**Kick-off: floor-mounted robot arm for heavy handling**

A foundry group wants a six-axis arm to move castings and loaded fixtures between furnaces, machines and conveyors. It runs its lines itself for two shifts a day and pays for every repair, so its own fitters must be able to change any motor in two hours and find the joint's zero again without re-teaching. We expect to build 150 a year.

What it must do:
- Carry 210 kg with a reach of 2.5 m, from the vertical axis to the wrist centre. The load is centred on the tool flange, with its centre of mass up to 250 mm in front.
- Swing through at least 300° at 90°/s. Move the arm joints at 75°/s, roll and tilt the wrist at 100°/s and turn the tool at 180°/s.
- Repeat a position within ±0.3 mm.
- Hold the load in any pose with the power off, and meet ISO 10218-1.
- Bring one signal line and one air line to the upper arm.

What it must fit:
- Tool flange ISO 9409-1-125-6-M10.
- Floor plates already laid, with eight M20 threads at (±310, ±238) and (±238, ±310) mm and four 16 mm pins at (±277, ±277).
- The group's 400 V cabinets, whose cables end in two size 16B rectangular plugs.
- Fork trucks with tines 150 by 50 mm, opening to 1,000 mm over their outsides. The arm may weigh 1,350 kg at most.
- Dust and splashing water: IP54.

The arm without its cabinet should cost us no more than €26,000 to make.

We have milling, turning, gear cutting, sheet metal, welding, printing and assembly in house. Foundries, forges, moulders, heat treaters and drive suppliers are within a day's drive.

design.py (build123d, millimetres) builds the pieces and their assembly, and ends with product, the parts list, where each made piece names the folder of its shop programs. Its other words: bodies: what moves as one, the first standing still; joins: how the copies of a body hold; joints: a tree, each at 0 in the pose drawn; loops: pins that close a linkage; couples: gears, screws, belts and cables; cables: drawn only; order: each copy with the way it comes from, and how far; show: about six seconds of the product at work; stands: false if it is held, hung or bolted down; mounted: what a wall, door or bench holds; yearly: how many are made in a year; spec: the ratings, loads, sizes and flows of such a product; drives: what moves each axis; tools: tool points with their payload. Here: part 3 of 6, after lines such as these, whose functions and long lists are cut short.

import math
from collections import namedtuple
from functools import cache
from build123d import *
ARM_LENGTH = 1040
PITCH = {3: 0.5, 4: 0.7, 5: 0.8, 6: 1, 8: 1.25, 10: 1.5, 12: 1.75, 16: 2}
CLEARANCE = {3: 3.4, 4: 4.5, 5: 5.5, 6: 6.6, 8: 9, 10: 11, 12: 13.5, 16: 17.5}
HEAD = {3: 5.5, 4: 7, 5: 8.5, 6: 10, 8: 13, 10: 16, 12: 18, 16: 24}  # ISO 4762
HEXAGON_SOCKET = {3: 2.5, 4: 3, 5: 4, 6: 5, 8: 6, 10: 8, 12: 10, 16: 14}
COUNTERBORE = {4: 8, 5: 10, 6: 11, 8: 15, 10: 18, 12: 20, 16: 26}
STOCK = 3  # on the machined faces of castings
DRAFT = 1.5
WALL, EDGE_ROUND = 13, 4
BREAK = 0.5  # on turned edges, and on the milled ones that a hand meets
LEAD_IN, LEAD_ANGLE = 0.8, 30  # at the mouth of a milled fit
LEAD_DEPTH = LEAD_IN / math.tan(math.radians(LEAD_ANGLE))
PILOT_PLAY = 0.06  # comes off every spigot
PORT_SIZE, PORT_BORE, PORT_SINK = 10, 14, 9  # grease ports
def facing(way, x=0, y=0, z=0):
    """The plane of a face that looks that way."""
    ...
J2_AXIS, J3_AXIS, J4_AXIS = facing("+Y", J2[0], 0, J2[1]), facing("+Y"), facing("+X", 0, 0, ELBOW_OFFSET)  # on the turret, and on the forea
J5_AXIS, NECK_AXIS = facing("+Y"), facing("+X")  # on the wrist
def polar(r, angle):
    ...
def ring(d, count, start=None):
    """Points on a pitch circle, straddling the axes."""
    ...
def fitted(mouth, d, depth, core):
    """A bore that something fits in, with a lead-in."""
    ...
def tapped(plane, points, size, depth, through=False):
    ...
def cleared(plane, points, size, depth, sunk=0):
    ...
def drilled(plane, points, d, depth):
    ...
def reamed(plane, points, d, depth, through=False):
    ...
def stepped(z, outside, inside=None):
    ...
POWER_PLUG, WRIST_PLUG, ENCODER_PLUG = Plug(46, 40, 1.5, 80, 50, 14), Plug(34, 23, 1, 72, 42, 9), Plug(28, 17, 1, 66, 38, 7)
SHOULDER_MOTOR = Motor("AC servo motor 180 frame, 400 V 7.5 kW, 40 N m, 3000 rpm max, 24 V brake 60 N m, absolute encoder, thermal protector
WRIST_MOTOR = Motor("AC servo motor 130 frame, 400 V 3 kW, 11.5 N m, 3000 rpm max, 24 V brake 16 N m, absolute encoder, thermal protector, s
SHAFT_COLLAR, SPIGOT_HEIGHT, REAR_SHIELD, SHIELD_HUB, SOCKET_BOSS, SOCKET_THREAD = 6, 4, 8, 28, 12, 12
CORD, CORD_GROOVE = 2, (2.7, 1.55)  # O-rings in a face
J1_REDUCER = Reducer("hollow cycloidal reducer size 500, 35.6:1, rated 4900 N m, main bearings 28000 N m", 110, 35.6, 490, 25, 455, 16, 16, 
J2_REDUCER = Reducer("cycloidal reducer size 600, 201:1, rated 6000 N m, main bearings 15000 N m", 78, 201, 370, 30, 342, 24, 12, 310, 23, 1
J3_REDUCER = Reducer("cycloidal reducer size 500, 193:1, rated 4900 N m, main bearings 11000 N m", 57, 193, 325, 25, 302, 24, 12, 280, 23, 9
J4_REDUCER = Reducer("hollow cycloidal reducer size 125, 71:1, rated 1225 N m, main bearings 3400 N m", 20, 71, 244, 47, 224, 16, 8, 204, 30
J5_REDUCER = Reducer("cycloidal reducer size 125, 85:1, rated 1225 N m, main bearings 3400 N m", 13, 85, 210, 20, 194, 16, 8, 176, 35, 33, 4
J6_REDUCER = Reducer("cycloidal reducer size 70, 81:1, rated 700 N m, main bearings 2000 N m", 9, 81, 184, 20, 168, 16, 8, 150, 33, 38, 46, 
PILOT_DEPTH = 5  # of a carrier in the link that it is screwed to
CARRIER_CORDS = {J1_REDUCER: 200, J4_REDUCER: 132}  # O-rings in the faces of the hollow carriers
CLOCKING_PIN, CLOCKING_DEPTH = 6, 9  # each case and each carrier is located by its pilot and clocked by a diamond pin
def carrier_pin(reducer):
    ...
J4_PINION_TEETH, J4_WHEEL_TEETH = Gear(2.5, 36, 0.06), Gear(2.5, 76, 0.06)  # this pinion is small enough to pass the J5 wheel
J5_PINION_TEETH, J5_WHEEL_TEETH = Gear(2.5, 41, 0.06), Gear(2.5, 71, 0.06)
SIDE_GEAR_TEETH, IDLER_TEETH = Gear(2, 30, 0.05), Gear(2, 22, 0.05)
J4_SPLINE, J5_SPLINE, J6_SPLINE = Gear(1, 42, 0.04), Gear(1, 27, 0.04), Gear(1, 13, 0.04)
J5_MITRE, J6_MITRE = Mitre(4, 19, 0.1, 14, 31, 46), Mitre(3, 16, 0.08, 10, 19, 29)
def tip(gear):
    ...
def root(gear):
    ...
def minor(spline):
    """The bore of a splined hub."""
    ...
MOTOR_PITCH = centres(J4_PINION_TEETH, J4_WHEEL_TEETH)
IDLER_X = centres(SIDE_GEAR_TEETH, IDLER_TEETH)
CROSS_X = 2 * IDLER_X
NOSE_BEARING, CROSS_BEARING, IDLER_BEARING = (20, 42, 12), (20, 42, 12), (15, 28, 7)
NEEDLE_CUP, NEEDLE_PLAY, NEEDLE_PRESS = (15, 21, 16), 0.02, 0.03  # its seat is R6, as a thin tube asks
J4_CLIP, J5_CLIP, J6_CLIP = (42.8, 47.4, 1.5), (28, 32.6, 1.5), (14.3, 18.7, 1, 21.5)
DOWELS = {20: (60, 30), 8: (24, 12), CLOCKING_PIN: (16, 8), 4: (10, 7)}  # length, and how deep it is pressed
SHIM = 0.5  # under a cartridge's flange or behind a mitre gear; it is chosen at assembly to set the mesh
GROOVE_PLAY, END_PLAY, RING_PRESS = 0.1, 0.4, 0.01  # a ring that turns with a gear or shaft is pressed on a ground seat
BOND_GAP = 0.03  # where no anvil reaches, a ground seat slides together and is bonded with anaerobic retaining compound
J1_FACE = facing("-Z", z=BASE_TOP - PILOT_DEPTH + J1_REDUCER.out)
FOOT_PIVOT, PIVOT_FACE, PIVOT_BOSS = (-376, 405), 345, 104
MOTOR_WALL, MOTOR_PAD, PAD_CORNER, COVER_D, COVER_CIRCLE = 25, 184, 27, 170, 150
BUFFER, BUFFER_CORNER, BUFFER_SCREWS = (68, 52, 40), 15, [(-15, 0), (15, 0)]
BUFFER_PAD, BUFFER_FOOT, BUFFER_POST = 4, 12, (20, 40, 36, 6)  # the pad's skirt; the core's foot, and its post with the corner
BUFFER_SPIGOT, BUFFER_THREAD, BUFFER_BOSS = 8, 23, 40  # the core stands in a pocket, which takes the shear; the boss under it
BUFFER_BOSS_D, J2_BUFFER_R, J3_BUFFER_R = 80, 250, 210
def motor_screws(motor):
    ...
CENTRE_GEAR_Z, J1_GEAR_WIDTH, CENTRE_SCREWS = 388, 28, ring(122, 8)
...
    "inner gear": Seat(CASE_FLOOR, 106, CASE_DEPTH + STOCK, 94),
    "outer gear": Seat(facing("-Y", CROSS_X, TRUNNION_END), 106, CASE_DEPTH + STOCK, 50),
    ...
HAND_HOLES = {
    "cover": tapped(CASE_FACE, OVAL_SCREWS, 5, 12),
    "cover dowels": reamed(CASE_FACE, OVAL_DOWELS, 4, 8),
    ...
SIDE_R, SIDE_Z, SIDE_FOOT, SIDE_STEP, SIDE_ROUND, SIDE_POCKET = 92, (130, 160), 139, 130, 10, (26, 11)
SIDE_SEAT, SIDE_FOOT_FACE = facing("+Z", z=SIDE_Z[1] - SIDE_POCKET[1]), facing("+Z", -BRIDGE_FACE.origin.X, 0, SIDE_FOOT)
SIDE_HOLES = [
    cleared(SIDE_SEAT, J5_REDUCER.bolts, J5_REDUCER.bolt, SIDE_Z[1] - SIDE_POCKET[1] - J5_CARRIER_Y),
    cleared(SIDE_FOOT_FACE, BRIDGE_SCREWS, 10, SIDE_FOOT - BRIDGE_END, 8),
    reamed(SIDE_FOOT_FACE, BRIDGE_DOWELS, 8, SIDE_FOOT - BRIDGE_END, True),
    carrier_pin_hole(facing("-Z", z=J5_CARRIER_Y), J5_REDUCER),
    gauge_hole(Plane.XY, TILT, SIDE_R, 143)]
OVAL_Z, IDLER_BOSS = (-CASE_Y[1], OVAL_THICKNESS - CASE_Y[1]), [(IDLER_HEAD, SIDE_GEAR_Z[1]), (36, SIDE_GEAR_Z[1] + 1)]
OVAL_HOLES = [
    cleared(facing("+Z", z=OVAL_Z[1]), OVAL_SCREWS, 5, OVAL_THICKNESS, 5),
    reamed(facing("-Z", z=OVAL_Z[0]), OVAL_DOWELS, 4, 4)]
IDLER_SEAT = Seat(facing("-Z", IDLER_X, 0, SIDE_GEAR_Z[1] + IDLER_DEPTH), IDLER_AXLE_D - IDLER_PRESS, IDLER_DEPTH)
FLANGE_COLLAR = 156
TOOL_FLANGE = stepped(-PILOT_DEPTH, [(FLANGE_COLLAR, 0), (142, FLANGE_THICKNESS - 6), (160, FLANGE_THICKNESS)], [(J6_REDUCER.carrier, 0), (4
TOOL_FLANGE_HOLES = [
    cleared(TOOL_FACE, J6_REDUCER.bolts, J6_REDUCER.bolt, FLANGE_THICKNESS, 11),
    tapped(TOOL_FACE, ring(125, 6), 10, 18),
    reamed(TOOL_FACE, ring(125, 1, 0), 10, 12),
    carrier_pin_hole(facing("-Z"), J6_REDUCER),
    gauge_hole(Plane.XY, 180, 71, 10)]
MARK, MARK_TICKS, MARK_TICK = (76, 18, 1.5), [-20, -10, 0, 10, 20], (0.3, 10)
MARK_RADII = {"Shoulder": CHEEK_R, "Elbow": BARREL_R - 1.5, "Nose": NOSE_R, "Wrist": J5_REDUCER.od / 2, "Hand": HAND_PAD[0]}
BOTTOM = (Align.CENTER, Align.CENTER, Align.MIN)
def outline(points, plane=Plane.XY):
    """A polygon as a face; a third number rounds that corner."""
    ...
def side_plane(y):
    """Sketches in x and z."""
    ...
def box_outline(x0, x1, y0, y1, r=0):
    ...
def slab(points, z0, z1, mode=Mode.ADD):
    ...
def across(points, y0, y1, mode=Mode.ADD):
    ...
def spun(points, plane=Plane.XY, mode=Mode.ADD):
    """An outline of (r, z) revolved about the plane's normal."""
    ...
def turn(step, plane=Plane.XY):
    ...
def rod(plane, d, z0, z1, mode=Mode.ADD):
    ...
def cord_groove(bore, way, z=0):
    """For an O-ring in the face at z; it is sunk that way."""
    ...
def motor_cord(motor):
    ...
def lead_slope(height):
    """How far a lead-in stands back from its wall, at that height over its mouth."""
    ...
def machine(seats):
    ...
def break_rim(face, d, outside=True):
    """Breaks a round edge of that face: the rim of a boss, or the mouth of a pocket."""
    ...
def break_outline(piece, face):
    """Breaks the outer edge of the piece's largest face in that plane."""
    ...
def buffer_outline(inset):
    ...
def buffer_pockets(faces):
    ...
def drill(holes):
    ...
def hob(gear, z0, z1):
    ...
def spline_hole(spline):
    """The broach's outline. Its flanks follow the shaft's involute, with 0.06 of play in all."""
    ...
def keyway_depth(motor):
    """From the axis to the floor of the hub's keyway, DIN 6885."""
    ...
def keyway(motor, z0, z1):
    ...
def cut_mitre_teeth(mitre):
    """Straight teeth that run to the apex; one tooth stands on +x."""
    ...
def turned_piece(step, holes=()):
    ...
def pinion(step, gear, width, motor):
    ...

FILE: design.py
@cache
def make_well_cover():
    with BuildPart() as cover:
        turn(WELL_COVER)
        cord_groove(COVER_CORD, 1)
        drill(WELL_COVER_HOLES)
    return cover.part


GROMMET_HOLES = {CONDUIT_AT: CONDUIT_D, **{at: plug.lead for seats in LEADS_AT.values() for at, plug in zip(seats, (POWER_PLUG, ENCODER_PLUG))}}


@cache
def make_grommet():
    """The leads are drawn through it before they get their contacts"""
    with BuildPart() as grommet:
        with BuildSketch():
            Circle((GROMMET[0] + GROMMET_SQUEEZE) / 2)
            for at, d in GROMMET_HOLES.items():
                with Locations(at):
                    Circle((d - GROMMET_SQUEEZE) / 2, mode=Mode.SUBTRACT)
        extrude(amount=GROMMET[1])
    return grommet.part


@cache
def make_cable_sleeve():
    return turned_piece(CABLE_SLEEVE, CABLE_SLEEVE_HOLES)


@cache
def make_sleeve_liner():
    """It keeps the harness off the steel"""
    r = LINER_BORE / 2
    with BuildPart() as liner:
        spun([*LINER_OUTSIDE, (r, SLEEVE_LENGTH, LINER_MOUTHS[1]), (r, LINER_UNDER.origin.Z, LINER_MOUTHS[0])])
        drill(LINER_HOLES)
    return liner.part


BUFFER_STEM, POST_FILLET, PAD_PLAY, PAD_PIN_Z = BUFFER_PAD + PILOT_PLAY, 1, 0.2, BUFFER_FOOT / 2
BUFFER_HOLES = [cleared(facing("+Z", z=BUFFER_POST[2]), BUFFER_SCREWS, 12, BUFFER_POST[2] + BUFFER_SPIGOT, BUFFER_POST[2] - 2)]
PAD_POCKETS = (BUFFER_FOOT + 2 * POST_FILLET, BUFFER_POST[2] + 0.5)  # their depths
PAD_HOLES = [drilled(facing("-Z"), BUFFER_SCREWS, COUNTERBORE[12], BUFFER[2])]
PAD_PIN_SEATS = [reamed(facing(way, 0, side * (BUFFER[1] / 2 - BUFFER_STEM), PAD_PIN_Z), [(0, 0)], 4, DOWELS[4][1] + 1) for way, side in (("+Y", 1), ("-Y", -1))]
PAD_PIN_HOLES = [drilled(h.plane.offset(BUFFER_STEM), h.points, 4.2, BUFFER_PAD) for h in PAD_PIN_SEATS]


def post_outline(play=0):
    length, width, _, corner = BUFFER_POST
    return outline(box_outline(-length / 2 - play, length / 2 + play, -width / 2 - play, width / 2 + play, corner + play))


@cache
def make_buffer():
    """The steel core, whose post backs the pad"""
    with BuildPart() as buffer:
        extrude(Pos(0, 0, -BUFFER_SPIGOT) * buffer_outline(BUFFER_STEM), BUFFER_FOOT + BUFFER_SPIGOT, (0, 0, 1))
        chamfer(buffer.faces().sort_by(Axis.Z)[0].edges(), BREAK)
        extrude(post_outline(), BUFFER_POST[2], (0, 0, 1))
        fillet(buffer.edges(Select.NEW), POST_FILLET)
        drill(BUFFER_HOLES + PAD_PIN_SEATS)
    return buffer.part


@cache
def make_buffer_pad():
    """Two pins keep it on the core; no screw bears on it."""
    with BuildPart() as pad:
        extrude(buffer_outline(0), BUFFER[2], (0, 0, 1))
        extrude(buffer_outline(BUFFER_STEM - PAD_PLAY), PAD_POCKETS[0], (0, 0, 1), mode=Mode.SUBTRACT)
        extrude(post_outline(PAD_PLAY), PAD_POCKETS[1], (0, 0, 1), mode=Mode.SUBTRACT)
        drill(PAD_HOLES + PAD_PIN_HOLES)
    return pad.part


# ================================================================ lower arm and balancer
def arm_plan(z, inset=0):
    """The arm seen along J2: two round ends and hollow flanks."""
    shoulder, waist, elbow = (r - inset for r in ARM_PLANS[z])
    low, high = polar(shoulder, 82), Vector(ARM_LENGTH, 0) + polar(elbow, 93)
    flanks = [Edge.make_spline([(low[0], s * low[1], z), (ARM_WAIST_X, s * waist, z), (high.X, s * high.Y, z)], [polar(1, -8 * s), polar(1, 3 * s)]) for s in (1, -1)]
    return Face(Wire([Edge.make_three_point_arc((low[0], -low[1], z), (-shoulder, 0, z), (low[0], low[1], z)), flanks[0],
                      Edge.make_three_point_arc((high.X, high.Y, z), (ARM_LENGTH + elbow, 0, z), (high.X, -high.Y, z)), flanks[1]]))


def arm_body(inset=0):
    with BuildPart() as body:
        loft([arm_plan(z, inset) for z in ARM_PLANS], ruled=True)
        with BuildSketch(side_plane(200)):
            with BuildLine():
                inner = Spline(*((x, z + inset) for x, z in ARM_INNER))
                outer = FilletPolyline(*((x, z - inset) for x, z in ARM_OUTER), radius=250)
                Line(inner @ 0, outer @ 0)
                Line(inner @ 1, outer @ 1)
            make_face()
        extrude(amount=400, mode=Mode.INTERSECT)
        if inset:
            slab(box_outline(130, ARM_LENGTH - 110, -200, 200), 0, 400, Mode.INTERSECT)
        for radius, way in zip(ARM_ROUNDS, (-1, 1)):
            skin = [f for f in body.faces() if way * f.normal_at().Z > 0.8]
            rim = [e for f in skin for e in f.edges() if not inset or e.bounding_box().size.X > 1]
            fillet([e for e in rim if sum(e.is_same(other) for other in rim) == 1], max(radius - inset, 5))
    return body.part


def teardrop(x, recess, z, grow=0):
    r, tail, tail_r = recess[0] + grow, recess[1], recess[2] + grow
    a = math.degrees(math.acos((r - tail_r) / abs(tail)))
    way = math.copysign(1, tail)
    head, end = ([(at + way * u, v, z) for u, v in (polar(radius, t) for t in turns)] for at, radius, turns in ((x, r, (a, 180, -a)), (x + tail, tail_r, (-a, 0, a))))
    return Face(Wire([Edge.make_three_point_arc(*head), Edge.make_line(head[2], end[0]), Edge.make_three_point_arc(*end), Edge.make_line(end[2], head[0])]))

@cache
def arm_skin():
    with BuildPart() as skin:
        add(arm_body())
        for x, (r, end) in ((0, SHOULDER_HUB), (ARM_LENGTH, ELBOW_HUB)):
            spun([(0, end), (r - 4, end, 4), (r - 1, 205), (0, 205)], facing("+Z", x))
        end = -ARM_PLANS[ARM_PARTING][0]
        loft([outline(box_outline(end + k, end + 10, k - GATE_PAD[0] / 2, GATE_PAD[0] / 2 - k), Plane.XY.offset(z)) for k, z in ((-0.5, ARM_PARTING), (0, ARM_PARTING - GATE_PAD[1]))], ruled=True)
        foot = outline(ARM_WEDGE, Plane.XY.offset(ARM_OUTER[1][1] - 18))
        extrude(foot, WEDGE_TOP + 18 - ARM_OUTER[1][1], (0, 0, 1), taper=DRAFT)
        across([(ARM_WEDGE[0][0] - 10, WEDGE_TOP + 2), (ARM_OUTER[2][0] + 4, ARM_OUTER[2][1] + 1), (ARM_OUTER[2][0] + 4, 400), (ARM_WEDGE[0][0] - 10, 400)], -150, -60, Mode.SUBTRACT)
        spun([(0, -25), (PIVOT_BOSS / 2 + 1, -25), (PIVOT_BOSS / 2, STOCK), (0, STOCK)], ROD_PIN_FACE)
        extrude(outline(BUFFER_LAND, Plane.XY.offset(ARM_BUFFERS[0].origin.Z + 1)), 24, (0, 0, 1), taper=-10)
        for face in ARM_BUFFERS:
            spun([(0, -20), (BUFFER_BOSS_D / 2 + 2, -20), (BUFFER_BOSS_D / 2, STOCK), (0, STOCK)], face)
        spun([(0, -8), (13, -8), (12, STOCK), (0, STOCK)], ARM_EARTH)
        for face in ARM_CLAMPS:
            spun([(0, -12), (14, -12), (13, 0), (0, 0)], face)
    return skin.part


ARM_ENDS = [(0, SHOULDER_RECESS, SHOULDER_SEAT, SHOULDER_HUB, J2_REDUCER, J2_CARRIER_Z), (ARM_LENGTH, ELBOW_RECESS, ELBOW_SEAT, ELBOW_HUB, J3_REDUCER, J3_CARRIER_Z)]


@cache
def arm_room():
    """The core: the box section, the two recesses and the pockets that the reducers stand in."""
    with BuildPart() as room:
        add(arm_body(WALL + 2))
        for x, recess, _, hub, _, _ in ARM_ENDS:
            extrude(teardrop(x, recess, 100, WALL), 300, (0, 0, 1), mode=Mode.SUBTRACT)
            rod(facing("+Z", x), 2 * hub[0], 100, 400, Mode.SUBTRACT)
        rod(ROD_PIN_FACE, 78, -52, 0, Mode.SUBTRACT)
        for face in ARM_BUFFERS:
            rod(face, BUFFER_BOSS_D - 6, -BUFFER_BOSS, 0, Mode.SUBTRACT)
        for face in ARM_CLAMPS:
            rod(face, 40, -26, 0, Mode.SUBTRACT)
        for x, recess, seat, hub, reducer, carrier in ARM_ENDS:
            with BuildPart(mode=Mode.PRIVATE) as tail:
                extrude(teardrop(x, recess, recess[3]), 80, (0, 0, 1))
                rod(facing("+Z", x), 2 * hub[0] - 4, 100, 400, Mode.SUBTRACT)
                for face in ARM_BUFFERS:
                    rod(face, BUFFER_BOSS_D - 6, -BUFFER_BOSS, 0, Mode.SUBTRACT)
            add(tail.part)
            loft([teardrop(x, recess, seat.origin.Z + STOCK, -2), teardrop(x, recess, 345, 2)], ruled=True)
            rod(facing("+X", x + recess[1], 0, 255), 72, *sorted((0, math.copysign(95, recess[1]))))
            pocket = reducer.body / 2 + 4
            spun([(0, hub[1] - 1), (pocket + 1, hub[1] - 1), (pocket, carrier - PILOT_DEPTH - STOCK, 8), (30, carrier - PILOT_DEPTH - STOCK), (30, 260), (0, 260)], facing("+Z", x))
        rod(ROD_PIN_FACE, 39, -60, STOCK + 1)
    return room.part


@cache
def make_lower_arm():
    with BuildPart() as arm:
        add(arm_skin())
        add(arm_room(), mode=Mode.SUBTRACT)
        machine(ARM_SEATS)
        buffer_pockets(ARM_BUFFERS)
        for face, d in ARM_MOUTHS["J2"] + ARM_MOUTHS["J3"]:
            break_rim(face, d, outside=False)
        drill(ARM_HOLES)
    return arm.part


@cache
def make_balancer_pin():
    return turned_piece(BALANCER_PIN, BALANCER_PIN_HOLES)


@cache
def make_balancer_cap():
    return turned_piece(BALANCER_CAP, BALANCER_CAP_HOLES)


def clamp_outline(cap):
    """The saddle, or the cap above it."""
    x, y = CLAMP_ACROSS / 2, CLAMP_D / 2
    corners_of = [(-x, 0), (x, 0), (x, y, 24), (-x, y, 24)] if cap else [(x, 0), (-x, 0), (-x, 8 - y, 18), (-12, -CLAMP_CENTRE), (12, -CLAMP_CENTRE), (x, 8 - y, 18)]
    with BuildSketch() as half:
        add(outline(corners_of))
        Circle(CLAMP_BORE / 2, mode=Mode.SUBTRACT)
    return half.face()


CLAMP_SPLIT, CLAMP_TOP = (facing("+Y", 0, y, CLAMP_WIDTH / 2) for y in (0, CLAMP_D / 2))
CLAMP_HOLES = [cleared(CLAMP_SPLIT, [(0, 0)], 8, CLAMP_CENTRE, CLAMP_CENTRE - CLAMP_SEAT), tapped(CLAMP_SPLIT, CLAMP_SCREWS, 4, 10)]
CLAMP_CAP_HOLES = [cleared(CLAMP_TOP, CLAMP_SCREWS, 4, CLAMP_D / 2, CLAMP_D / 2 - CLAMP_CAP_SEAT)]


def clamp_half(cap, holes):
    with BuildPart() as half:
        extrude(clamp_outline(cap), CLAMP_WIDTH, (0, 0, 1))
        r = CLAMP_BORE / 2
        for z, way in ((0, 1), (CLAMP_WIDTH, -1)):
            spun([(0, z), (r + CLAMP_MOUTH, z), (r - 1, z + way * (CLAMP_MOUTH + 1)), (0, z + way * (CLAMP_MOUTH + 1))], mode=Mode.SUBTRACT)
        drill(holes)
    return half.part


@cache
def make_conduit_clamp():
    return clamp_half(False, CLAMP_HOLES)


@cache
def make_clamp_cap():
    return clamp_half(True, CLAMP_CAP_HOLES)


@cache
def make_clamp_post():
    return turned_piece(POST)


@cache
def make_tall_clamp_post():
    return turned_piece(TALL_POST)


# ================================================================ forearm
def eased(rows, count):
    """Rows at even steps of x, on curves that pass through the given ones without overshoot."""
    rates = [[(v - u) / (b[0] - a[0]) for u, v in zip(a, b)] for a, b in zip(rows, rows[1:])]
    slopes = [rates[0], *([2 * p * q / (p + q) if p * q > 0 else 0 for p, q in zip(a, b)] for a, b in zip(rates, rates[1:])), rates[-1]]
    for i in range(count):
        x = rows[0][0] + (rows[-1][0] - rows[0][0]) * i / (count - 1)
        k = min(sum(row[0] <= x for row in rows), len(rows) - 1) - 1
        h = rows[k + 1][0] - rows[k][0]
        t = (x - rows[k][0]) / h
        yield [(1 + 2 * t) * (1 - t) ** 2 * a + t * (1 - t) ** 2 * h * p + t * t * (3 - 2 * t) * b + t * t * (t - 1) * h * q for a, b, p, q in zip(rows[k], rows[k + 1], slopes[k], slopes[k + 1])]


def forearm_section(row, wall=0):
    """Top and bottom fall away from the parting at y = 0, for draft."""
    x, half, z0, z1, upper, lower = row
    half, z0, z1, upper, lower = half - wall, z0 + 1.1 * wall, z1 - 1.1 * wall, max(upper - 1.1 * wall, 8), max(lower - 1.1 * wall, 8)
    fall = half * math.tan(math.radians(1.1))
    return outline([(0, z0), (half, z0 + fall, lower), (half, z1 - fall, upper), (0, z1), (-half, z1 - fall, upper), (-half, z0 + fall, lower)], Plane.YZ.offset(x))


def forearm_loft(wall=0):
    return loft([forearm_section(row, wall) for row in eased(FOREARM_ROWS, 20)])


def post():
    """The user's mounting post, drafted both ways from the parting."""
    length, width = (size / 2 for size in POST_SIZE)
    fall = length * math.tan(math.radians(1.1))
    with BuildPart() as part:
        slab([(POST_X + width + fall, 0), (POST_X + width, length, 19), (POST_X - width, length, 19), (POST_X - width - fall, 0), (POST_X - width, -length, 19), (POST_X + width, -length, 19)], 300, POST_TOP)
        extrude(outline([(0, POST_TOP), (length, POST_TOP - fall), (length, 290), (-length, 290), (-length, POST_TOP - fall)], Plane.YZ), 400, (-1, 0, 0), mode=Mode.INTERSECT)
    return part.part


def elbow_pad():
    """The raised face round J3, as it lies on the forearm's right side."""
    with BuildSketch() as pad:
        Circle(ELBOW_PAD_R)
        for r, angle in FOREARM_BUFFER_PLACES:
            with Locations(polar(r / 2, angle)):
                SlotCenterToCenter(r, 2 * ELBOW_LOBE_R, angle)
        fillet([v for v in pad.vertices() if abs(math.hypot(v.X, v.Y) - ELBOW_PAD_R) < 0.01 and abs(v.Y) > 1], 30)
    return J3_AXIS.offset(BARREL_Y - 8).location * pad.face()


@cache
def forearm_skin():
    with BuildPart() as skin:
        forearm_loft()
        split(bisect_by=Plane.XZ)
        add(post().split(Plane.XZ))
        fillet([edge for edge in skin.edges(Select.NEW) if edge.center().Y < -1], POST_BLEND)
        mirror(about=Plane.XZ)
        spun([(0, NOSE_X - STOCK), (NOSE_R, NOSE_X - STOCK), (NOSE_R, NOSE_SEAM), (0, NOSE_SEAM)], J4_AXIS)
        spun([(0, -BARREL_Y), (BARREL_R - 3, -BARREL_Y, 8), (BARREL_R, 0), (BARREL_R - 3, BARREL_Y, 8), (0, BARREL_Y)], J3_AXIS)
        with BuildSketch(facing("-Y", SIDE_PAD[0], -BARREL_Y, SIDE_PAD[1])):
            RectangleRounded(*SIDE_PAD[2:], 14)
        extrude(amount=SIDE_Y - BARREL_Y, taper=20)
        extrude(elbow_pad(), SIDE_Y - BARREL_Y + 8, (0, 1, 0), taper=3)
        for face in FOREARM_BUFFERS:
            spun([(0, -FOREARM_BOSS), (BUFFER_BOSS_D / 2 + 1, -FOREARM_BOSS), (BUFFER_BOSS_D / 2, STOCK), (0, STOCK)], face)
    return skin.part


@cache
def forearm_room():
    """The long core: nose, shaft room and rear gear room."""
    with BuildPart() as room:
        forearm_loft(FOREARM_WALL)
        slab(box_outline(REAR_X - REAR_WALL, REAR_X + 10, -130, 130), -60, 470, Mode.SUBTRACT)
        for bulkhead in (REAR_BULKHEAD, NOSE_BULKHEAD):
            slab(box_outline(*bulkhead, -130, 130), -60, 470, Mode.SUBTRACT)
        slab(box_outline(REAR_MOUNT_X - 12, REAR_MOUNT_X + 12, -130, 130), POST_TOP - 22, 470, Mode.SUBTRACT)
        spun([(0, -130), (BARREL_INNER_R, -130), (BARREL_INNER_R, 54), (BARREL_R - 1, 63), (BARREL_R - 1, 130), (0, 130)], J3_AXIS, Mode.SUBTRACT)
        for face in FOREARM_BUFFERS:
            rod(face, BUFFER_BOSS_D + 4, -FOREARM_BOSS, 0, Mode.SUBTRACT)
        rod(LEVEL_PORT, 2 * PORT_SIZE, -20, 0, Mode.SUBTRACT)
        rod(J4_AXIS, 60, REAR_BULKHEAD[0] - 5, REAR_BULKHEAD[1] + 5)
        spun([(0, NOSE_X - STOCK), (99, NOSE_X - STOCK), (99, NOSE_X + 32), (NOSE_R - WALL, NOSE_X + 40), (NOSE_R - WALL, NOSE_BULKHEAD[0], 8), (30, NOSE_BULKHEAD[0]), (30, NOSE_BULKHEAD[1] + 5), (0, NOSE_BULKHEAD[1] + 5)], J4_AXIS)
        with BuildSketch(REAR_FACE.offset(-REAR_WALL - 3)):
            Circle(REAR_OPENING_R)
            SlotCenterToCenter(2 * MOTOR_PITCH, 124, 90)
        extrude(amount=REAR_WALL + STOCK + 3)
    return room.part


@cache
def elbow_room():
    """The cross core: motor recess, grease room and reducer pocket."""
    floor, seat = J3_MOTOR_FACE.origin.Y, J3_FACE.origin.Y + STOCK
    pilot, pocket = (FOREARM_SEATS[name].d / 2 - STOCK for name in ("J3 pilot", "J3 face"))
    with BuildPart() as room:
        spun([(0, -SIDE_Y - 1), (ELBOW_RECESS_R + 8, -SIDE_Y - 1), (ELBOW_RECESS_R, 7 - SIDE_Y), (ELBOW_RECESS_R - 3, floor + PAD_PROUD, 8), (54, floor + PAD_PROUD), (54, floor + MOTOR_WALL), (ELBOW_RECESS_R, floor + MOTOR_WALL, 10),
              (ELBOW_RECESS_R, seat - 38, 10), (pilot, seat - 38), (pilot, seat), (pocket, seat), (pocket, SIDE_Y + 1), (0, SIDE_Y + 1)], J3_AXIS)
        with BuildSketch(J3_MOTOR_FACE.offset(STOCK)):
            RectangleRounded(MOTOR_PAD, MOTOR_PAD, PAD_CORNER)
            Circle(54, mode=Mode.SUBTRACT)
        extrude(amount=-STOCK - PAD_PROUD, mode=Mode.SUBTRACT)
    return room.part


@cache
def make_forearm():
    with BuildPart() as forearm:
        add(forearm_skin())
        add(forearm_room(), mode=Mode.SUBTRACT)
        add(elbow_room(), mode=Mode.SUBTRACT)
        split(bisect_by=REAR_FACE, keep=Keep.BOTTOM)
        machine(FOREARM_SEATS)
        buffer_pockets(FOREARM_BUFFERS)
        drill(FOREARM_HOLES)
    return forearm.part


def plate_outline():
    return outline(box_outline(-PLATE[0] / 2, PLATE[0] / 2, PLATE_MIDDLE - PLATE[1] / 2, PLATE_MIDDLE + PLATE[1] / 2, PLATE_CORNER))


def plate_cord_way():
    half = [(x, -y, r) for x, y, r in PLATE_CORD[::-1]] + PLATE_CORD
    return outline(half + [(-x, -y, r) for x, y, r in half])


PLATE_SEATS = {k: fitted(facing("+Z", x, y, PLATE_THICKNESS), WRIST_MOTOR.spigot, PLATE_THICKNESS + 1, 0) for k, (x, y) in enumerate(MOTOR_PLACES)}


@cache
def make_motor_plate():
    with BuildPart() as plate:
        extrude(plate_outline(), PLATE_THICKNESS, (0, 0, 1))
        chamfer(plate.edges().filter_by(Plane.XY), BREAK)
        machine(PLATE_SEATS)
        outer, inner = (plate_cord_way().outer_wire().offset_2d(side * CORD_GROOVE[0] / 2) for side in (1, -1))
        extrude(Face(outer, [inner]), CORD_GROOVE[1], (0, 0, 1), mode=Mode.SUBTRACT)
        drill(PLATE_HOLES)
    return plate.part


def spacer_outline():
    half = WRIST_MOTOR.side / 2
    return outline(box_outline(-half, half, -half, half, SPACER_CORNER))


SPACER_BORE, SPACER_SEAT = 76, fitted(facing("+Z", z=SPACER_HEIGHT), WRIST_MOTOR.spigot, SPIGOT_HEIGHT + 1, 0)


@cache
def make_motor_spacer():
    with BuildPart() as spacer:
        extrude(spacer_outline(), SPACER_HEIGHT, (0, 0, 1))
        rod(Plane.XY, WRIST_MOTOR.spigot - PILOT_PLAY, -SPIGOT_HEIGHT, 0)
        chamfer(spacer.faces().sort_by(Axis.Z)[0].edges(), BREAK)
        rod(Plane.XY, SPACER_BORE, -SPIGOT_HEIGHT, SPACER_HEIGHT, Mode.SUBTRACT)
        machine({"motor": SPACER_SEAT})
        cord_groove(motor_cord(WRIST_MOTOR), 1)
        drill([*SPACER_HOLES, SPACER_PORT])
    return spacer.part


BRACKET_SIDE, BRACKET_FLOOR = facing("+X", BRACKET_X[1]), facing("+Z", z=BRACKET_POCKET[2])
BRACKET_RELIEF = (PLATE[0] / 2 + 1, PLATE_MIDDLE + PLATE[1] / 2 + 1)
BRACKET_HOLES = [cleared(BRACKET_FLOOR, BRACKET_SCREWS, 8, BRACKET_POCKET[2] - PLATE_THICKNESS), tapped(BRACKET_SIDE, BRACKET_TIES, 5, BRACKET_X[1] - BRACKET_RELIEF[0], True)]


def bracket_relief():
    x, y = BRACKET_X[0] - 10, BRACKET_Y[0] - 10
    return [(x, y), (BRACKET_RELIEF[0], y), (*BRACKET_RELIEF, PLATE_CORNER), (x, BRACKET_RELIEF[1])]


@cache
def make_conduit_bracket():
    """Its lips cover the motor plate's edge; the pocket opens toward the motors."""
    with BuildPart() as bracket:
        (x0, x1), (y0, y1) = BRACKET_X, BRACKET_Y
        slab([(x0, y0), (x1, y0), (x1, y1, BRACKET_ROUND), (x0, y1)], BRACKET_GAP, BRACKET_LENGTH)
        slab(bracket_relief(), 0, PLATE_THICKNESS, Mode.SUBTRACT)
        extrude(outline(box_outline(*BRACKET_POCKET[:4], BRACKET_POCKET_CORNER), Plane.YZ.offset(x0)), BRACKET_POCKET[4], (1, 0, 0), mode=Mode.SUBTRACT)
        drill(BRACKET_HOLES + [drilled(BRACKET_SIDE, [at], d + 0.5, x1 - x0 - BRACKET_POCKET[4]) for at, d in BRACKET_FITTINGS.items()])
        x, z, width = BRACKET_OUTLET
        slab(box_outline(x0, x + width / 2, y0, BRACKET_POCKET[0]), z - width / 2, z + width / 2, Mode.SUBTRACT)
    return bracket.part


@cache
def make_j4_pinion():
    return pinion(J4_PINION, J4_PINION_TEETH, PINION_WIDTHS[1], WRIST_MOTOR)


@cache
def make_j5_pinion():
    return pinion(J5_PINION, J5_PINION_TEETH, PINION_WIDTHS[1], WRIST_MOTOR)


def splined_hub(step, spline, length, gear=None, face=None):
    with BuildPart() as hub:
        turn(step)
        slab(spline_hole(spline), *length, Mode.SUBTRACT)
        if gear:
            hob(gear, *face)
    return hub.part


@cache
def make_j4_wheel():
    return splined_hub(J4_WHEEL, J4_SPLINE, (J4_HUB[1] - HUB_SPLINE, J4_HUB[1]), J4_WHEEL_TEETH, (J4_GEAR_X, J4_GEAR_X + REAR_GEAR_WIDTH))


@cache
def make_j5_wheel():
    return splined_hub(J5_WHEEL, J5_SPLINE, (J5_HUB[1] - HUB_SPLINE, J5_HUB[1]), J5_WHEEL_TEETH, (J5_GEAR_X, J5_GEAR_X + REAR_GEAR_WIDTH))


@cache
def make_j5_sleeve():
    return splined_hub(J5_SLEEVE, J5_SPLINE, (-SLEEVE_HALF, J5_SLEEVE_END))


@cache
def make_j6_sleeve():
    return splined_hub(J6_SLEEVE, J6_SPLINE, (-SLEEVE_HALF, J6_SLEEVE_END))


def splined_ends(step, spline):
    """The lengths to hob: from each end of a shaft to its run-out groove."""
    necks = [z for r, z in step.outside if r == root(spline) / 2]
    low, high = step.outside[0][1], step.outside[-1][1]
    return [(low, necks[0]), (necks[-1], high)][:len(necks) // 2] if necks else [(low, high)]


def splined_shaft(step, spline):
    with BuildPart() as shaft:
        turn(step)
        for length in splined_ends(step, spline):
            hob(spline, *length)
    return shaft.part


@cache
def make_j4_tube():
    return splined_shaft(J4_TUBE, J4_SPLINE)


@cache
def make_j5_tube():
    return splined_shaft(J5_TUBE, J5_SPLINE)


def key_seat(stub):
    return key_place(stub).location * make_key((stub.key[0] - 0.03, *stub.key[1:]))


@cache
def make_j6_rod():
    with BuildPart() as shaft:
        add(splined_shaft(J6_ROD, J6_SPLINE))
        add(key_seat(ROD_TAIL), mode=Mode.SUBTRACT)
    return shaft.part


# ================================================================ wrist
@cache
def wrist_skin():
    with BuildPart() as skin:
        r = J5_REDUCER.od / 2
        spun([(0, TRUNNION_END - STOCK), (TRUNNION_D / 2, TRUNNION_END - STOCK), (TRUNNION_D / 2, TRUNNION_Y - STOCK), (CROSS_R, TRUNNION_Y - 1), (CROSS_R, J5_CONE[0], 10), (r, J5_CONE[1], 6), (r, J5_Y + STOCK), (0, J5_Y + STOCK)], J5_AXIS)
        r = NECK_FLANGE_D / 2
        spun([(0, 5), (NECK_R[0], 5), (NECK_R[1], NECK_FLANGE - STOCK, 3), (r, NECK_FLANGE - 1.5), (r, NECK_END + STOCK), (0, NECK_END + STOCK)], NECK_AXIS)
        fillet(skin.edges(Select.NEW), NECK_BLEND)
    return skin.part


@cache
def wrist_room():
    with BuildPart() as room:
        spun([(0, TRUNNION_END - STOCK), (25, TRUNNION_END - STOCK), (25, -50), (42, -50, 6), (42, 14), (50, 36, 8), (85, 60, 4), (85, J5_Y + STOCK), (0, J5_Y + STOCK)], J5_AXIS)
        spun([(0, 16), (44, 16, 8), (44, 70), (52, COLLAR_X - 30), (45, COLLAR_X - 12), (45, NECK_END + STOCK), (0, NECK_END + STOCK)], NECK_AXIS)
    return room.part


@cache
def make_wrist_body():
    with BuildPart() as body:
        add(wrist_skin())
        add(wrist_room(), mode=Mode.SUBTRACT)
        machine(WRIST_SEATS)
        for d, depth in TRUNNION_STEPS:
            spun(box_outline(d / 2, CROSS_R + 3, -depth, 1), TRUNNION_FACE, Mode.SUBTRACT)
        for d, depth in TRUNNION_EDGES:
            spun([(d / 2 - LEAD_IN, -depth), (d / 2 + lead_slope(-LEAD_DEPTH + 1), -depth - LEAD_DEPTH - 1), (d / 2 + 1, -depth)], TRUNNION_FACE, Mode.SUBTRACT)
        spun(box_outline(NECK_SPOT / 2, NECK_FLANGE_D, NECK_FLANGE - 6, NECK_FLANGE), NECK_AXIS, Mode.SUBTRACT)
        circles = body.edges().filter_by(GeomType.CIRCLE)
        chamfer([edge for face, d in WRIST_RIMS.values() for edge in circles if abs(2 * edge.radius - d) < 0.01 and edge.arc_center == face.origin], BREAK)
        drill(WRIST_HOLES)
    return body.part


@cache
def make_neck_cartridge():
    return turned_piece(NECK_CARTRIDGE, NECK_CARTRIDGE_HOLES)


@cache
def make_cross_cartridge():
    return turned_piece(CROSS_CARTRIDGE, CROSS_CARTRIDGE_HOLES)


def shim(bore, outside, holes=()):
    with BuildPart() as ring_shim:
        with BuildSketch():
            Circle(outside / 2)
            Circle(bore / 2, mode=Mode.SUBTRACT)
            for at in holes:
                with Locations(at):
                    Circle(CLEARANCE[5] / 2, mode=Mode.SUBTRACT)
        extrude(amount=SHIM)
    return ring_shim.part


@cache
def make_neck_shim():
    return shim(*NECK_SHIM, COLLAR_SCREWS)


@cache
def make_cross_shim():
    return shim(*CROSS_SHIM, CARTRIDGE_SCREWS)


@cache
def make_j5_shaft():
    return splined_shaft(J5_SHAFT, J5_SPLINE)

@cache
def make_j6_shaft():
    return splined_shaft(J6_SHAFT, J6_SPLINE)


@cache
def make_cross_shaft():
    return splined_shaft(CROSS_SHAFT, J6_SPLINE)


def mitre_gear(blank, mitre, spline, length):
    with BuildPart() as gear:
        turn(blank)
        cut_mitre_teeth(mitre)
        slab(spline_hole(spline), *length, Mode.SUBTRACT)
    return gear.part


@cache
def make_j5_mitre_gear():
    return mitre_gear(J5_MITRE_BLANK, J5_MITRE, J5_SPLINE, J5_MITRE_SPLINE)


@cache
def make_j6_mitre_gear():
    return mitre_gear(J6_MITRE_BLANK, J6_MITRE, J6_SPLINE, (J6_MITRE.front, J6_MITRE_END))


@cache
def make_side_gear():
    return splined_hub(SIDE_GEAR, J6_SPLINE, (CROSS_END - CROSS_BEARING[2], SIDE_GEAR_Z[1]), SIDE_GEAR_TEETH, SIDE_GEAR_Z)


@cache
def make_idler_gear():
    with BuildPart() as gear:
        turn(IDLER)
        hob(IDLER_TEETH, *SIDE_GEAR_Z)
    return gear.part


@cache
def make_idler_axle():
    return turned_piece(IDLER_AXLE)


def oval_outline():
    """Two lobes round the side gears, joined by a waist."""
    waist_r = (IDLER_X ** 2 / (LOBE_R - LOBE_WAIST) - LOBE_R - LOBE_WAIST) / 2
    x, y = polar(LOBE_R, math.degrees(math.atan2(LOBE_WAIST + waist_r, IDLER_X)))
    arcs = [((x, y), (-LOBE_R, 0), (x, -y)), ((x, -y), (IDLER_X, -LOBE_WAIST), (CROSS_X - x, -y)),
            ((CROSS_X - x, -y), (CROSS_X + LOBE_R, 0), (CROSS_X - x, y)), ((CROSS_X - x, y), (IDLER_X, LOBE_WAIST), (x, y))]
    return Face(Wire([Edge.make_three_point_arc(*arc) for arc in arcs]))


BRIDGE = box_outline(*BRIDGE_X, -J6_REDUCER.od / 2 - 1, J6_REDUCER.od / 2 + 1, BRIDGE_CORNER)


@cache
def hand_casting():
    r, cross = J6_REDUCER.od / 2, facing("+Y", CROSS_X)
    with BuildPart() as hand:
        extrude(side_plane(CASE_Y[0]).location * oval_outline(), CASE_Y[0] - CASE_Y[1] + STOCK, (0, -1, 0))
        fillet(hand.faces().sort_by(Axis.Y)[-1].edges(), 5)
        spun([(0, CASE_Y[0] - 5), (HAND_BOSS_R, CASE_Y[0] - 5), (HAND_BOSS_R, 6, 22), (0, 6)], cross)
        spun([(0, HAND_CONE[0][1]), (*HAND_CONE[0], 8), (*HAND_CONE[1], 12), (*HAND_CONE[2], 8), (r, J6_X + STOCK), (0, J6_X + STOCK)], NECK_AXIS)
        across(BRIDGE, 8, BRIDGE_END + STOCK)
        pad_r, start, end, angle, turn_through = HAND_PAD
        section = NECK_AXIS.location * Rot(0, 0, angle) * outline([(r - 6, start - 4), (pad_r, start + 4), (pad_r, end - 2), (r - 2, end + 2)], Plane.XZ)
        revolve(section, Axis.X, turn_through)
        # cores
        spun([(0, CROSS_X), (28, CROSS_X), (38, 120), (72, 142, 8), (72, J6_X + STOCK), (0, J6_X + STOCK)], NECK_AXIS, Mode.SUBTRACT)
        spun([(0, TRUNNION_END - 10), (25, TRUNNION_END - 10), (25, -37), (29.5, -37), (29.5, -8, 5), (0, -8)], cross, Mode.SUBTRACT)
        across(box_outline(BRIDGE_X[0] + 12, BRIDGE_X[1] - 12, 11 - r, r - 11, 8), 34, BRIDGE_END - 25, Mode.SUBTRACT)
        for name in ("inner gear", "outer gear", "idler"):
            rod(HAND_SEATS[name].plane, HAND_SEATS[name].d - 2 * STOCK, STOCK, CASE_DEPTH + STOCK, Mode.SUBTRACT)
        rod(CASE_FLOOR, HAND_SEATS["trunnion"].core, -23, STOCK + 1, Mode.SUBTRACT)
    return hand.part


@cache
def make_tilting_housing():
    with BuildPart() as hand:
        add(hand_casting())
        split(bisect_by=CASE_FACE, keep=Keep.BOTTOM)
        split(bisect_by=BRIDGE_FACE, keep=Keep.BOTTOM)
        machine(HAND_SEATS)
        for face in (CASE_FACE, J6_FACE, BRIDGE_FACE):
            break_outline(hand, face)
        drill(HAND_HOLES)
    return hand.part


def side_outline(end):
    """The side plate up to that far toward the flange."""
    return Face(Wire([Edge.make_three_point_arc((0, -SIDE_R), (SIDE_R, 0), (0, SIDE_R)), *Wire.make_polygon([(0, SIDE_R), (-end, SIDE_R), (-end, -SIDE_R), (0, -SIDE_R)], close=False).edges()]))


SIDE_REGISTER = fitted(facing("-Z", z=SIDE_Z[0]), J5_REDUCER.carrier, PILOT_DEPTH, 0)
SIDE_POCKET_APEX = 42


def side_pockets():
    """Three rounded triangles, each round a group of the carrier's screws."""
    r = math.hypot(*J5_REDUCER.bolts[0])
    arc = [polar(r, angle) for angle in (-30, 0, 30)]
    core = Wire([Edge.make_three_point_arc(*arc), Edge.make_line(arc[2], (SIDE_POCKET_APEX, 0)), Edge.make_line((SIDE_POCKET_APEX, 0), arc[0])])
    return [Rot(0, 0, 120 * k) * Face(core.offset_2d(SIDE_POCKET[0] / 2)) for k in range(3)]


@cache
def make_side_plate():
    with BuildPart() as plate:
        extrude(Pos(0, 0, SIDE_Z[0]) * side_outline(SIDE_STEP), SIDE_Z[1] - SIDE_Z[0], (0, 0, 1))
        fillet(plate.faces().sort_by(Axis.Z)[-1].edges(), SIDE_ROUND)
        slab(box_outline(-BRIDGE_X[1], -BRIDGE_X[0], -SIDE_R, SIDE_R), BRIDGE_END, SIDE_FOOT)
        machine({"carrier": SIDE_REGISTER})
        for pocket in side_pockets():
            extrude(SIDE_SEAT.location * pocket, SIDE_POCKET[1], (0, 0, 1), mode=Mode.SUBTRACT)
        drill(SIDE_HOLES)
    return plate.part


@cache
def make_oval_cover():
    """It is bedded in anaerobic flange sealant"""
    with BuildPart() as cover:
        extrude(Pos(0, 0, OVAL_Z[0]) * oval_outline(), OVAL_THICKNESS, (0, 0, 1))
        chamfer(cover.faces().sort_by(Axis.Z)[-1].edges(), 1)
        for d, z in IDLER_BOSS:
            rod(facing("+Z", IDLER_X), d, z, OVAL_Z[0])
        machine({"axle": IDLER_SEAT})
        drill(OVAL_HOLES)
    return cover.part


@cache
def make_tool_flange():
    with BuildPart() as flange:
        turn(TOOL_FLANGE)
        break_rim(Plane.XY, FLANGE_COLLAR)
        drill(TOOL_FLANGE_HOLES)
        mouths = flange.faces().sort_by(Axis.Z)[-1].edges().sort_by(SortBy.RADIUS)[:-2]
        chamfer(mouths, BREAK)
    return flange.part


def zero_mark(radius):
    """A small scale, flat or rolled to the housing that it is bonded to; its underside touches z = 0."""
    length, width, thickness = MARK
    with BuildPart() as mark:
        if radius:
            span = math.degrees(length / (radius + thickness / 2))
            axis = Axis((0, 0, -radius), (0, 1, 0))
            revolve(outline(box_outline(-width / 2, width / 2, 0, thickness), Plane.YZ).rotate(axis, -span / 2), axis, span)
        else:
            Box(length, width, thickness, align=BOTTOM)
        for x in MARK_TICKS:
            with Locations(Pos(0, 0, -radius) * Rot(0, x * span / length, 0) * Pos(0, 0, radius) if radius else Pos(x, 0, 0)), Locations((0, 0, thickness)):
                Box(*MARK_TICK, 0.6, mode=Mode.SUBTRACT)
    return mark.part


@cache
def make_base_mark():
    return zero_mark(0)


@cache
def make_shoulder_mark():
    return zero_mark(MARK_RADII["Shoulder"])


@cache
def make_elbow_mark():
    """Under the forearm"""
    return zero_mark(MARK_RADII["Elbow"])


@cache
def make_nose_mark():
    return zero_mark(MARK_RADII["Nose"])


@cache
def make_wrist_mark():
    return zero_mark(MARK_RADII["Wrist"])


@cache
def make_hand_mark():
    return zero_mark(MARK_RADII["Hand"])


# ================================================================ bought parts
def tube(bore, outside, z0, z1):
    with BuildPart() as part:
        spun(box_outline(bore / 2, outside / 2, z0, z1))
    return part.part


def hexagon(across_flats, z0, z1, mode=Mode.ADD):
    slab(ring(across_flats / math.cos(math.pi / 6), 6), z0, z1, mode)


def thread(male, d, start, end, pitch=None):
    return {"male": male, "d": d, "pitch": pitch or PITCH[d], "from": list(start), "to": list(end)}


@cache
def make_screw(size, length):
    r, head = size / 2, HEAD[size] / 2
    with BuildPart() as screw:
        spun([(0, -length), (r - 0.6, -length), (r, 0.6 - length), (r, 0), (head, 0), (head, 0.9 * size), (head - 0.1 * size, size), (0, size)])
        hexagon(HEXAGON_SOCKET[size], 0.45 * size, size, Mode.SUBTRACT)
    return screw.part


@cache
def make_port_plug(size=PORT_SIZE):
    with BuildPart() as plug:
        spun([(0, -size), (size / 2 - 0.6, -size), (size / 2, 0.6 - size), (size / 2, 0), (0, 0)])
        hexagon(size / 2, -0.4 * size, 0, Mode.SUBTRACT)
    return plug.part


@cache
def make_dowel(d):
    with BuildPart() as dowel:
        Cylinder(d / 2, DOWELS[d][0], align=BOTTOM)
        chamfer(dowel.edges().filter_by(GeomType.CIRCLE), d / 10)
    return dowel.part


@cache
def make_diamond_pin(d):
    """Its free end is relieved along x, toward the round dowel."""
    length, seated = DOWELS[d]
    with BuildPart() as pin:
        add(make_dowel(d))
        rod(Plane.XY, d + 2 * RING_PRESS, d / 10, seated)
        with BuildSketch(Plane.XY.offset(seated)):
            Circle(d)
            Polygon((0.4 * d, 0), (0, 0.62 * d), (-0.4 * d, 0), (0, -0.62 * d), mode=Mode.SUBTRACT)
        extrude(amount=length - seated, mode=Mode.SUBTRACT)
    return pin.part


@cache
def make_ring(size):
    """A washer or bush: bore, outside, width."""
    return tube(*size[:2], 0, size[2])


@cache
def make_snap_ring(size):
    """One turn of flat wire, with a gap wide enough to spring it into its groove."""
    with BuildPart() as snap_ring:
        add(tube(*size[:2], 0, size[2]))
        slab(box_outline(0, size[1], -5, 5), 0, size[2], Mode.SUBTRACT)
    return snap_ring.part


@cache
def make_circlip(size):
    """An open ring, with a lug for the pliers on either side of its gap."""
    groove, edge, thickness, lugs = size
    height, middle, gap = abs(lugs - groove) / 2, (lugs + groove) / 4, 1 if lugs > groove else 5
    with BuildPart() as clip:
        add(tube(*sorted((groove, edge)), 0, thickness))
        span = math.degrees((gap + height) / middle)
        revolve(outline(box_outline(*sorted((groove / 2, lugs / 2)), 0, thickness), Plane.XZ).rotate(Axis.Z, -span), Axis.Z, 2 * span)
        slab(box_outline(0, lugs, -gap, gap), 0, thickness, Mode.SUBTRACT)
        with Locations(*(polar(middle, side * math.degrees((gap + height / 2) / middle)) for side in (1, -1))):
            Cylinder(0.2 * height, thickness, align=BOTTOM, mode=Mode.SUBTRACT)
    return clip.part


def ball_track(size, play, mode):
    bore, outside, width = size
    with Locations((0, 0, width / 2)):
        Torus((bore + outside) / 4, 0.14 * (outside - bore) + play, mode=mode)


@cache
def make_inner_ring(size):
    with BuildPart() as inner:
        add(tube(size[0], size[0] + 0.32 * (size[1] - size[0]), 0, size[2]))
        ball_track(size, 0, Mode.ADD)
    return inner.part


@cache
def make_outer_ring(size):
    with BuildPart() as outer:
        add(tube(size[1] - 0.32 * (size[1] - size[0]), size[1], 0, size[2]))
        ball_track(size, 0.02, Mode.SUBTRACT)
    return outer.part


@cache
def make_needle_cup():
    return tube(NEEDLE_CUP[0] + NEEDLE_PLAY, NEEDLE_CUP[1], 0, NEEDLE_CUP[2])


@cache
def make_lip_seal(size):
    r, outside, width = size[0] / 2, size[1] / 2, size[2]
    with BuildPart() as seal:
        spun([(r + 1, 0), (outside, 0), (outside, width), (outside - 2, width), (outside - 2, 2), (r + 2.5, 2), (r + 2.5, width - 1), (r + 0.8, width - 1), (r - 0.25, width - 2.5)])
    return seal.part


@cache
def make_o_ring(bore):
    with BuildPart() as o_ring:
        Torus((bore + CORD) / 2, CORD / 2)
    return o_ring.part


@cache
def make_plate_cord():
    way = plate_cord_way().outer_wire()
    with BuildPart() as cord:
        sweep(Face(Wire.make_circle(CORD / 2, Plane(way @ 0, z_dir=way % 0))), way)
    return cord.part


# ---------------------------------------------------------------- servo motors: z along the shaft from the flange, sockets on -y
def stator_size(motor):
    """Bore, outside, from, to."""
    return round(0.55 * motor.side), round(0.88 * motor.side), -round(0.6 * motor.length), -motor.flange - motor.bearing[2] - 3


def motor_bearings(motor):
    return [Pos(0, 0, -motor.flange - motor.bearing[2]), Pos(0, 0, SHIELD_HUB - motor.length - motor.bearing[2])]


def sockets(motor):
    """The faces that the plugs are screwed against."""
    return {motor.plug: facing("-Y", 0, -motor.side / 2 - 4, motor.socket - motor.length),
            ENCODER_PLUG: facing("-Y", 0, -motor.cap / 2 - SOCKET_BOSS, -motor.length - motor.cap_length / 2)}


def add_socket(motor, plug, boss):
    face = sockets(motor)[plug]
    extrude(outline(box_outline(-plug.d / 2 - 2, plug.d / 2 + 2, -plug.d / 2 - 2, plug.d / 2 + 2, 4), face), boss + 1, -face.z_dir)
    rod(face, plug.thread, 0, SOCKET_THREAD)


def notched(motor):
    a, b = motor.side / 2, motor.side / 2 - motor.notch
    return [(u, v, r) for k in range(4) for x, y, r in ((a, b, 4), (b, b, 8), (b, a, 4)) for u, v in [polar(math.hypot(x, y), math.degrees(math.atan2(y, x)) + 90 * k)]]


@cache
def make_motor_frame(motor):
    half, (journal, outside, width) = motor.side / 2, motor.bearing
    with BuildPart() as frame:
        slab(box_outline(-half, half, -half, half, 12), -motor.flange, 0)
        slab(notched(motor), REAR_SHIELD - motor.length, -motor.flange)
        turn(stepped(-1, [(motor.spigot - PILOT_PLAY, SPIGOT_HEIGHT)]))
        add_socket(motor, motor.plug, 4)
        rod(Plane.XY, stator_size(motor)[1], -motor.length, -motor.flange - width, Mode.SUBTRACT)
        rod(Plane.XY, outside, -motor.flange - width, -motor.flange, Mode.SUBTRACT)
        rod(Plane.XY, journal + 1, -motor.flange, SPIGOT_HEIGHT, Mode.SUBTRACT)
        cord_groove(motor_cord(motor), -1)
        drill([cleared(Plane.XY, motor_screws(motor), motor.screw, motor.flange - 1)])
    return frame.part


@cache
def make_motor_shield(motor):
    half, end, (journal, outside, width) = motor.cap / 2, -motor.length, motor.bearing
    with BuildPart() as shield:
        slab(box_outline(-half, half, -half, half, 16), end - motor.cap_length, end)
        fillet(shield.faces().sort_by(Axis.Z)[0].edges(), 5)
        slab(notched(motor), end, end + REAR_SHIELD)
        rod(Plane.XY, stator_size(motor)[1], end + REAR_SHIELD, end + SHIELD_HUB)
        add_socket(motor, ENCODER_PLUG, SOCKET_BOSS)
        rod(Plane.XY, motor.cap - 10, end - motor.cap_length + 4, end, Mode.SUBTRACT)
        rod(Plane.XY, journal + 1, end, end + SHIELD_HUB, Mode.SUBTRACT)
        rod(Plane.XY, outside, end + SHIELD_HUB - width - 0.3, end + SHIELD_HUB, Mode.SUBTRACT)
    return shield.part


@cache
def make_motor_stator(motor):
    return tube(*stator_size(motor))


@cache
def make_motor_brake(motor):
    return tube(motor.bearing[0] + 0.4, stator_size(motor)[1] - 12, SHIELD_HUB - motor.length, SHIELD_HUB - round(0.83 * motor.length))


@cache
def make_motor_encoder(motor):
    return tube(10.2, 60, -motor.length - 28, -motor.length)


def key_place(motor):
    """The key's seat in the shaft."""
    return Plane((keyway_depth(motor) - 0.3 - motor.key[1], 0, motor.shaft_length - 4 - motor.key[2] / 2), (0, 0, 1), (1, 0, 0))


@cache
def make_key(size):
    with BuildPart() as key:
        with BuildSketch():
            SlotOverall(size[2], size[0])
        extrude(amount=size[1])
    return key.part


def shaft_thread(motor):
    return (0, 0, motor.shaft_length), (0, 0, motor.shaft_length - 2.5 * motor.end_screw)


@cache
def make_motor_rotor(motor):
    (bore, _, z0, z1), journal = stator_size(motor), motor.bearing[0] - 0.04
    with BuildPart() as rotor:
        turn(stepped(-motor.length - 24, [(10, 1 - motor.length), (journal, z0), (bore - 2, z1), (journal, SHAFT_COLLAR), (motor.shaft - 0.02, motor.shaft_length)]))
        add(key_seat(motor), mode=Mode.SUBTRACT)
        rod(Plane.XY, motor.end_screw, shaft_thread(motor)[1][2], motor.shaft_length, Mode.SUBTRACT)
    return rotor.part


@cache
def make_plug(plug):
    """An angled plug; its lead leaves along +x."""
    r, bend = plug.d / 2, plug.d / 2 + 1
    with BuildPart() as body:
        spun([(plug.thread / 2, 0), (r - 1, 0), (r, 1), (r, 19), (r - 3, 22), (r - 3, plug.reach - bend), (0, plug.reach - bend), (0, SOCKET_THREAD + 2), (plug.thread / 2, SOCKET_THREAD + 2)])
        revolve(Face(Wire.make_circle(r - 3.5, Plane.XY.offset(plug.reach - bend))), Axis((bend, 0, plug.reach - bend), (0, 1, 0)), 90)
        spun([(0, bend), (r - 3, bend), (r - 3, bend + 4), (r - 1, bend + 4), (r - 1, plug.tail - 10), (r - 5, plug.tail - 8), (plug.lead / 2 + 2, plug.tail), (0, plug.tail)], facing("+X", z=plug.reach))
    return body.part


# ---------------------------------------------------------------- cycloidal reducers: z from the case's seat toward the output
CRANK = 4
CENTRE_PLUG = (42, 18)  # it passes the arm's middle hole, and opens the way to the motor shaft's screw
CARRIER_ENDS = {J2_REDUCER: CENTRE_PLUG[1], J3_REDUCER: CENTRE_PLUG[1], J5_REDUCER: 8, J6_REDUCER: 8}  # end walls


def carrier_thread(reducer):
    return min(2 * reducer.bolt + 2, 30)


def main_bearing(reducer):
    outside, section = (reducer.body + reducer.carrier) // 2, reducer.body // 14
    return outside - 2 * section, outside, section


def main_bearings(reducer):
    return [Pos(0, 0, z) for z in (-reducer.back, reducer.out - carrier_thread(reducer) - 3 - main_bearing(reducer)[2])]


def disc_room(reducer):
    low, high = (at.position.Z for at in main_bearings(reducer))
    return low + main_bearing(reducer)[2], high


def carrier_posts(reducer):
    inside = main_bearing(reducer)[0]
    return ring((inside + reducer.bore) / 2, 3), (inside - reducer.bore) // 4


def reducer_cord(reducer):
    return reducer.body + 3


@cache
def make_reducer_case(reducer):
    inside, (low, high) = main_bearing(reducer)[1], disc_room(reducer)
    with BuildPart() as case:
        turn(stepped(-reducer.back, [(reducer.body - PILOT_PLAY, 0), (reducer.od, reducer.flange), (reducer.body, reducer.front)],
                     [(inside, low), (inside - 8, high), (inside, reducer.front - 5), (reducer.carrier + 0.6, reducer.front)]))
        cord_groove(reducer_cord(reducer), 1)
        drill([cleared(facing("+Z", z=reducer.flange), ring(reducer.circle, reducer.count), reducer.screw, reducer.flange - 1)])
        rod(facing("+Z", reducer.circle / 2), CLOCKING_PIN, 0, DOWELS[CLOCKING_PIN][1], Mode.SUBTRACT)
    return case.part


@cache
def make_reducer_carrier(reducer):
    journal, (low, high), (posts, post) = main_bearing(reducer)[0] - 0.04, disc_room(reducer), carrier_posts(reducer)
    flange = high + main_bearing(reducer)[2]
    with BuildPart() as carrier:
        rod(Plane.XY, journal, -reducer.back, low)
        with Locations(*[(x, y, low) for x, y in posts]):
            Cylinder(post / 2, high - low, align=BOTTOM)
        turn(stepped(high, [(journal, flange), (reducer.carrier - PILOT_PLAY, reducer.out)]))
        rod(Plane.XY, reducer.bore, -reducer.back, reducer.out - CARRIER_ENDS.get(reducer, 0), Mode.SUBTRACT)
        if reducer in (J2_REDUCER, J3_REDUCER):
            rod(Plane.XY, CENTRE_PLUG[0], 0, reducer.out, Mode.SUBTRACT)
        if reducer is J4_REDUCER:
            rod(Plane.XY, COLLAR_FLANGE, reducer.out - COLLAR_PILOT - END_PLAY, reducer.out, Mode.SUBTRACT)
        if reducer in CARRIER_CORDS:
            cord_groove(CARRIER_CORDS[reducer], -1, reducer.out)
        with Locations(*[(x, y, reducer.out - carrier_thread(reducer)) for x, y in reducer.bolts]):
            Cylinder(reducer.bolt / 2, carrier_thread(reducer), align=BOTTOM, mode=Mode.SUBTRACT)
        rod(facing("-Z", *carrier_pin(reducer), reducer.out), CLOCKING_PIN, 0, DOWELS[CLOCKING_PIN][1], Mode.SUBTRACT)
    return carrier.part


@cache
def make_reducer_discs(reducer):
    (low, high), (posts, post) = disc_room(reducer), carrier_posts(reducer)
    with BuildPart() as discs:
        add(tube(reducer.bore + 2 * CRANK, main_bearing(reducer)[1] - 9, low, high))
        spun(box_outline(main_bearing(reducer)[0] / 2 - 2, reducer.body, low, low + 1), mode=Mode.SUBTRACT)
        spun(box_outline(main_bearing(reducer)[0] / 2 - 2, reducer.body, high - 1, high), mode=Mode.SUBTRACT)
        with Locations(*[(x, y, low) for x, y in posts]):
            Cylinder(post / 2, high - low, align=BOTTOM, mode=Mode.SUBTRACT)
    return discs.part


def crank(reducer, seat=0):
    """The collar that works the discs, and keeps the input between the carrier's cheeks; seat is the z of the case's seat."""
    low, high = disc_room(reducer)
    spun(box_outline(reducer.bore / 2 - 1, reducer.bore / 2 + CRANK - 0.05, seat + low + 0.05, seat + high - 0.05))


J1_INPUT_FACE = J1_FACE.origin.Z - CENTRE_GEAR_Z
J1_INPUT_THREAD, INPUT_WEB = 16, 13


@cache
def make_j1_input():
    with BuildPart() as shaft:
        turn(stepped(J1_INPUT_FACE - 5, [(CENTRE_REGISTER - PILOT_PLAY, J1_INPUT_FACE), (140, -J1_REDUCER.back - 1), (J1_REDUCER.bore - 0.1, J1_REDUCER.front)], [(86, J1_REDUCER.front)]))
        crank(J1_REDUCER)
        with Locations(*[(x, y, J1_INPUT_FACE) for x, y in CENTRE_SCREWS]):
            Cylinder(4, J1_INPUT_THREAD, align=BOTTOM, mode=Mode.SUBTRACT)
    return shaft.part


@cache
def make_input_gear(reducer, motor_to_seat):
    """It sits on the motor's shaft, and has the motor's z."""
    motor, end = SHOULDER_MOTOR, motor_to_seat + reducer.out - 30
    with BuildPart() as shaft:
        turn(stepped(SHAFT_COLLAR, [(52, motor_to_seat - reducer.back), (reducer.bore - 0.1, end)],
                     [(motor.shaft, motor.shaft_length + 1), (CLEARANCE[12], motor.shaft_length + INPUT_WEB), (28, end)]))
        crank(reducer, motor_to_seat)
        keyway(motor, SHAFT_COLLAR, motor.shaft_length + 1)
    return shaft.part


@cache
def make_j4_input():
    start = NOSE_X - J4_TUBE_START
    with BuildPart() as shaft:
        turn(stepped(start - SPLINE_LENGTH, [(56, -J4_REDUCER.back), (J4_REDUCER.bore - 0.1, J4_REDUCER.flange)], [(minor(J4_SPLINE), start), (45, J4_REDUCER.flange)]))
        crank(J4_REDUCER)
        slab(spline_hole(J4_SPLINE), start - SPLINE_LENGTH, start, Mode.SUBTRACT)
    return shaft.part


@cache
def make_splined_input(spline, nose, start, end, reducer, seat):
    """It carries a mitre gear on those steps, splined from start to end; z from that gear's apex."""
    with BuildPart() as shaft:
        turn(stepped(start, [*nose, (reducer.bore - 0.1, seat + reducer.flange)]))
        crank(reducer, seat)
        hob(spline, start, end)
    return shaft.part


def make_j5_input():
    nose = (*mitre_seat(END_PLAY), (J5_PILOT - BOND_GAP, J5_MITRE_END + SHIM))
    return make_splined_input(J5_SPLINE, nose, clip_start(J5_CLIP, J5_MITRE_SPLINE[0] - END_PLAY), J5_MITRE_SPLINE[1], J5_REDUCER, J5_Y)


def make_j6_input():
    nose = (*clipped(J6_SPLINE, J6_CLIP, J6_MITRE.front - END_PLAY, -1), (tip(J6_SPLINE), J6_MITRE_END + SHIM))
    return make_splined_input(J6_SPLINE, nose, clip_start(J6_CLIP, J6_MITRE.front - END_PLAY), J6_MITRE_END + SHIM, J6_REDUCER, J6_X - CROSS_X)
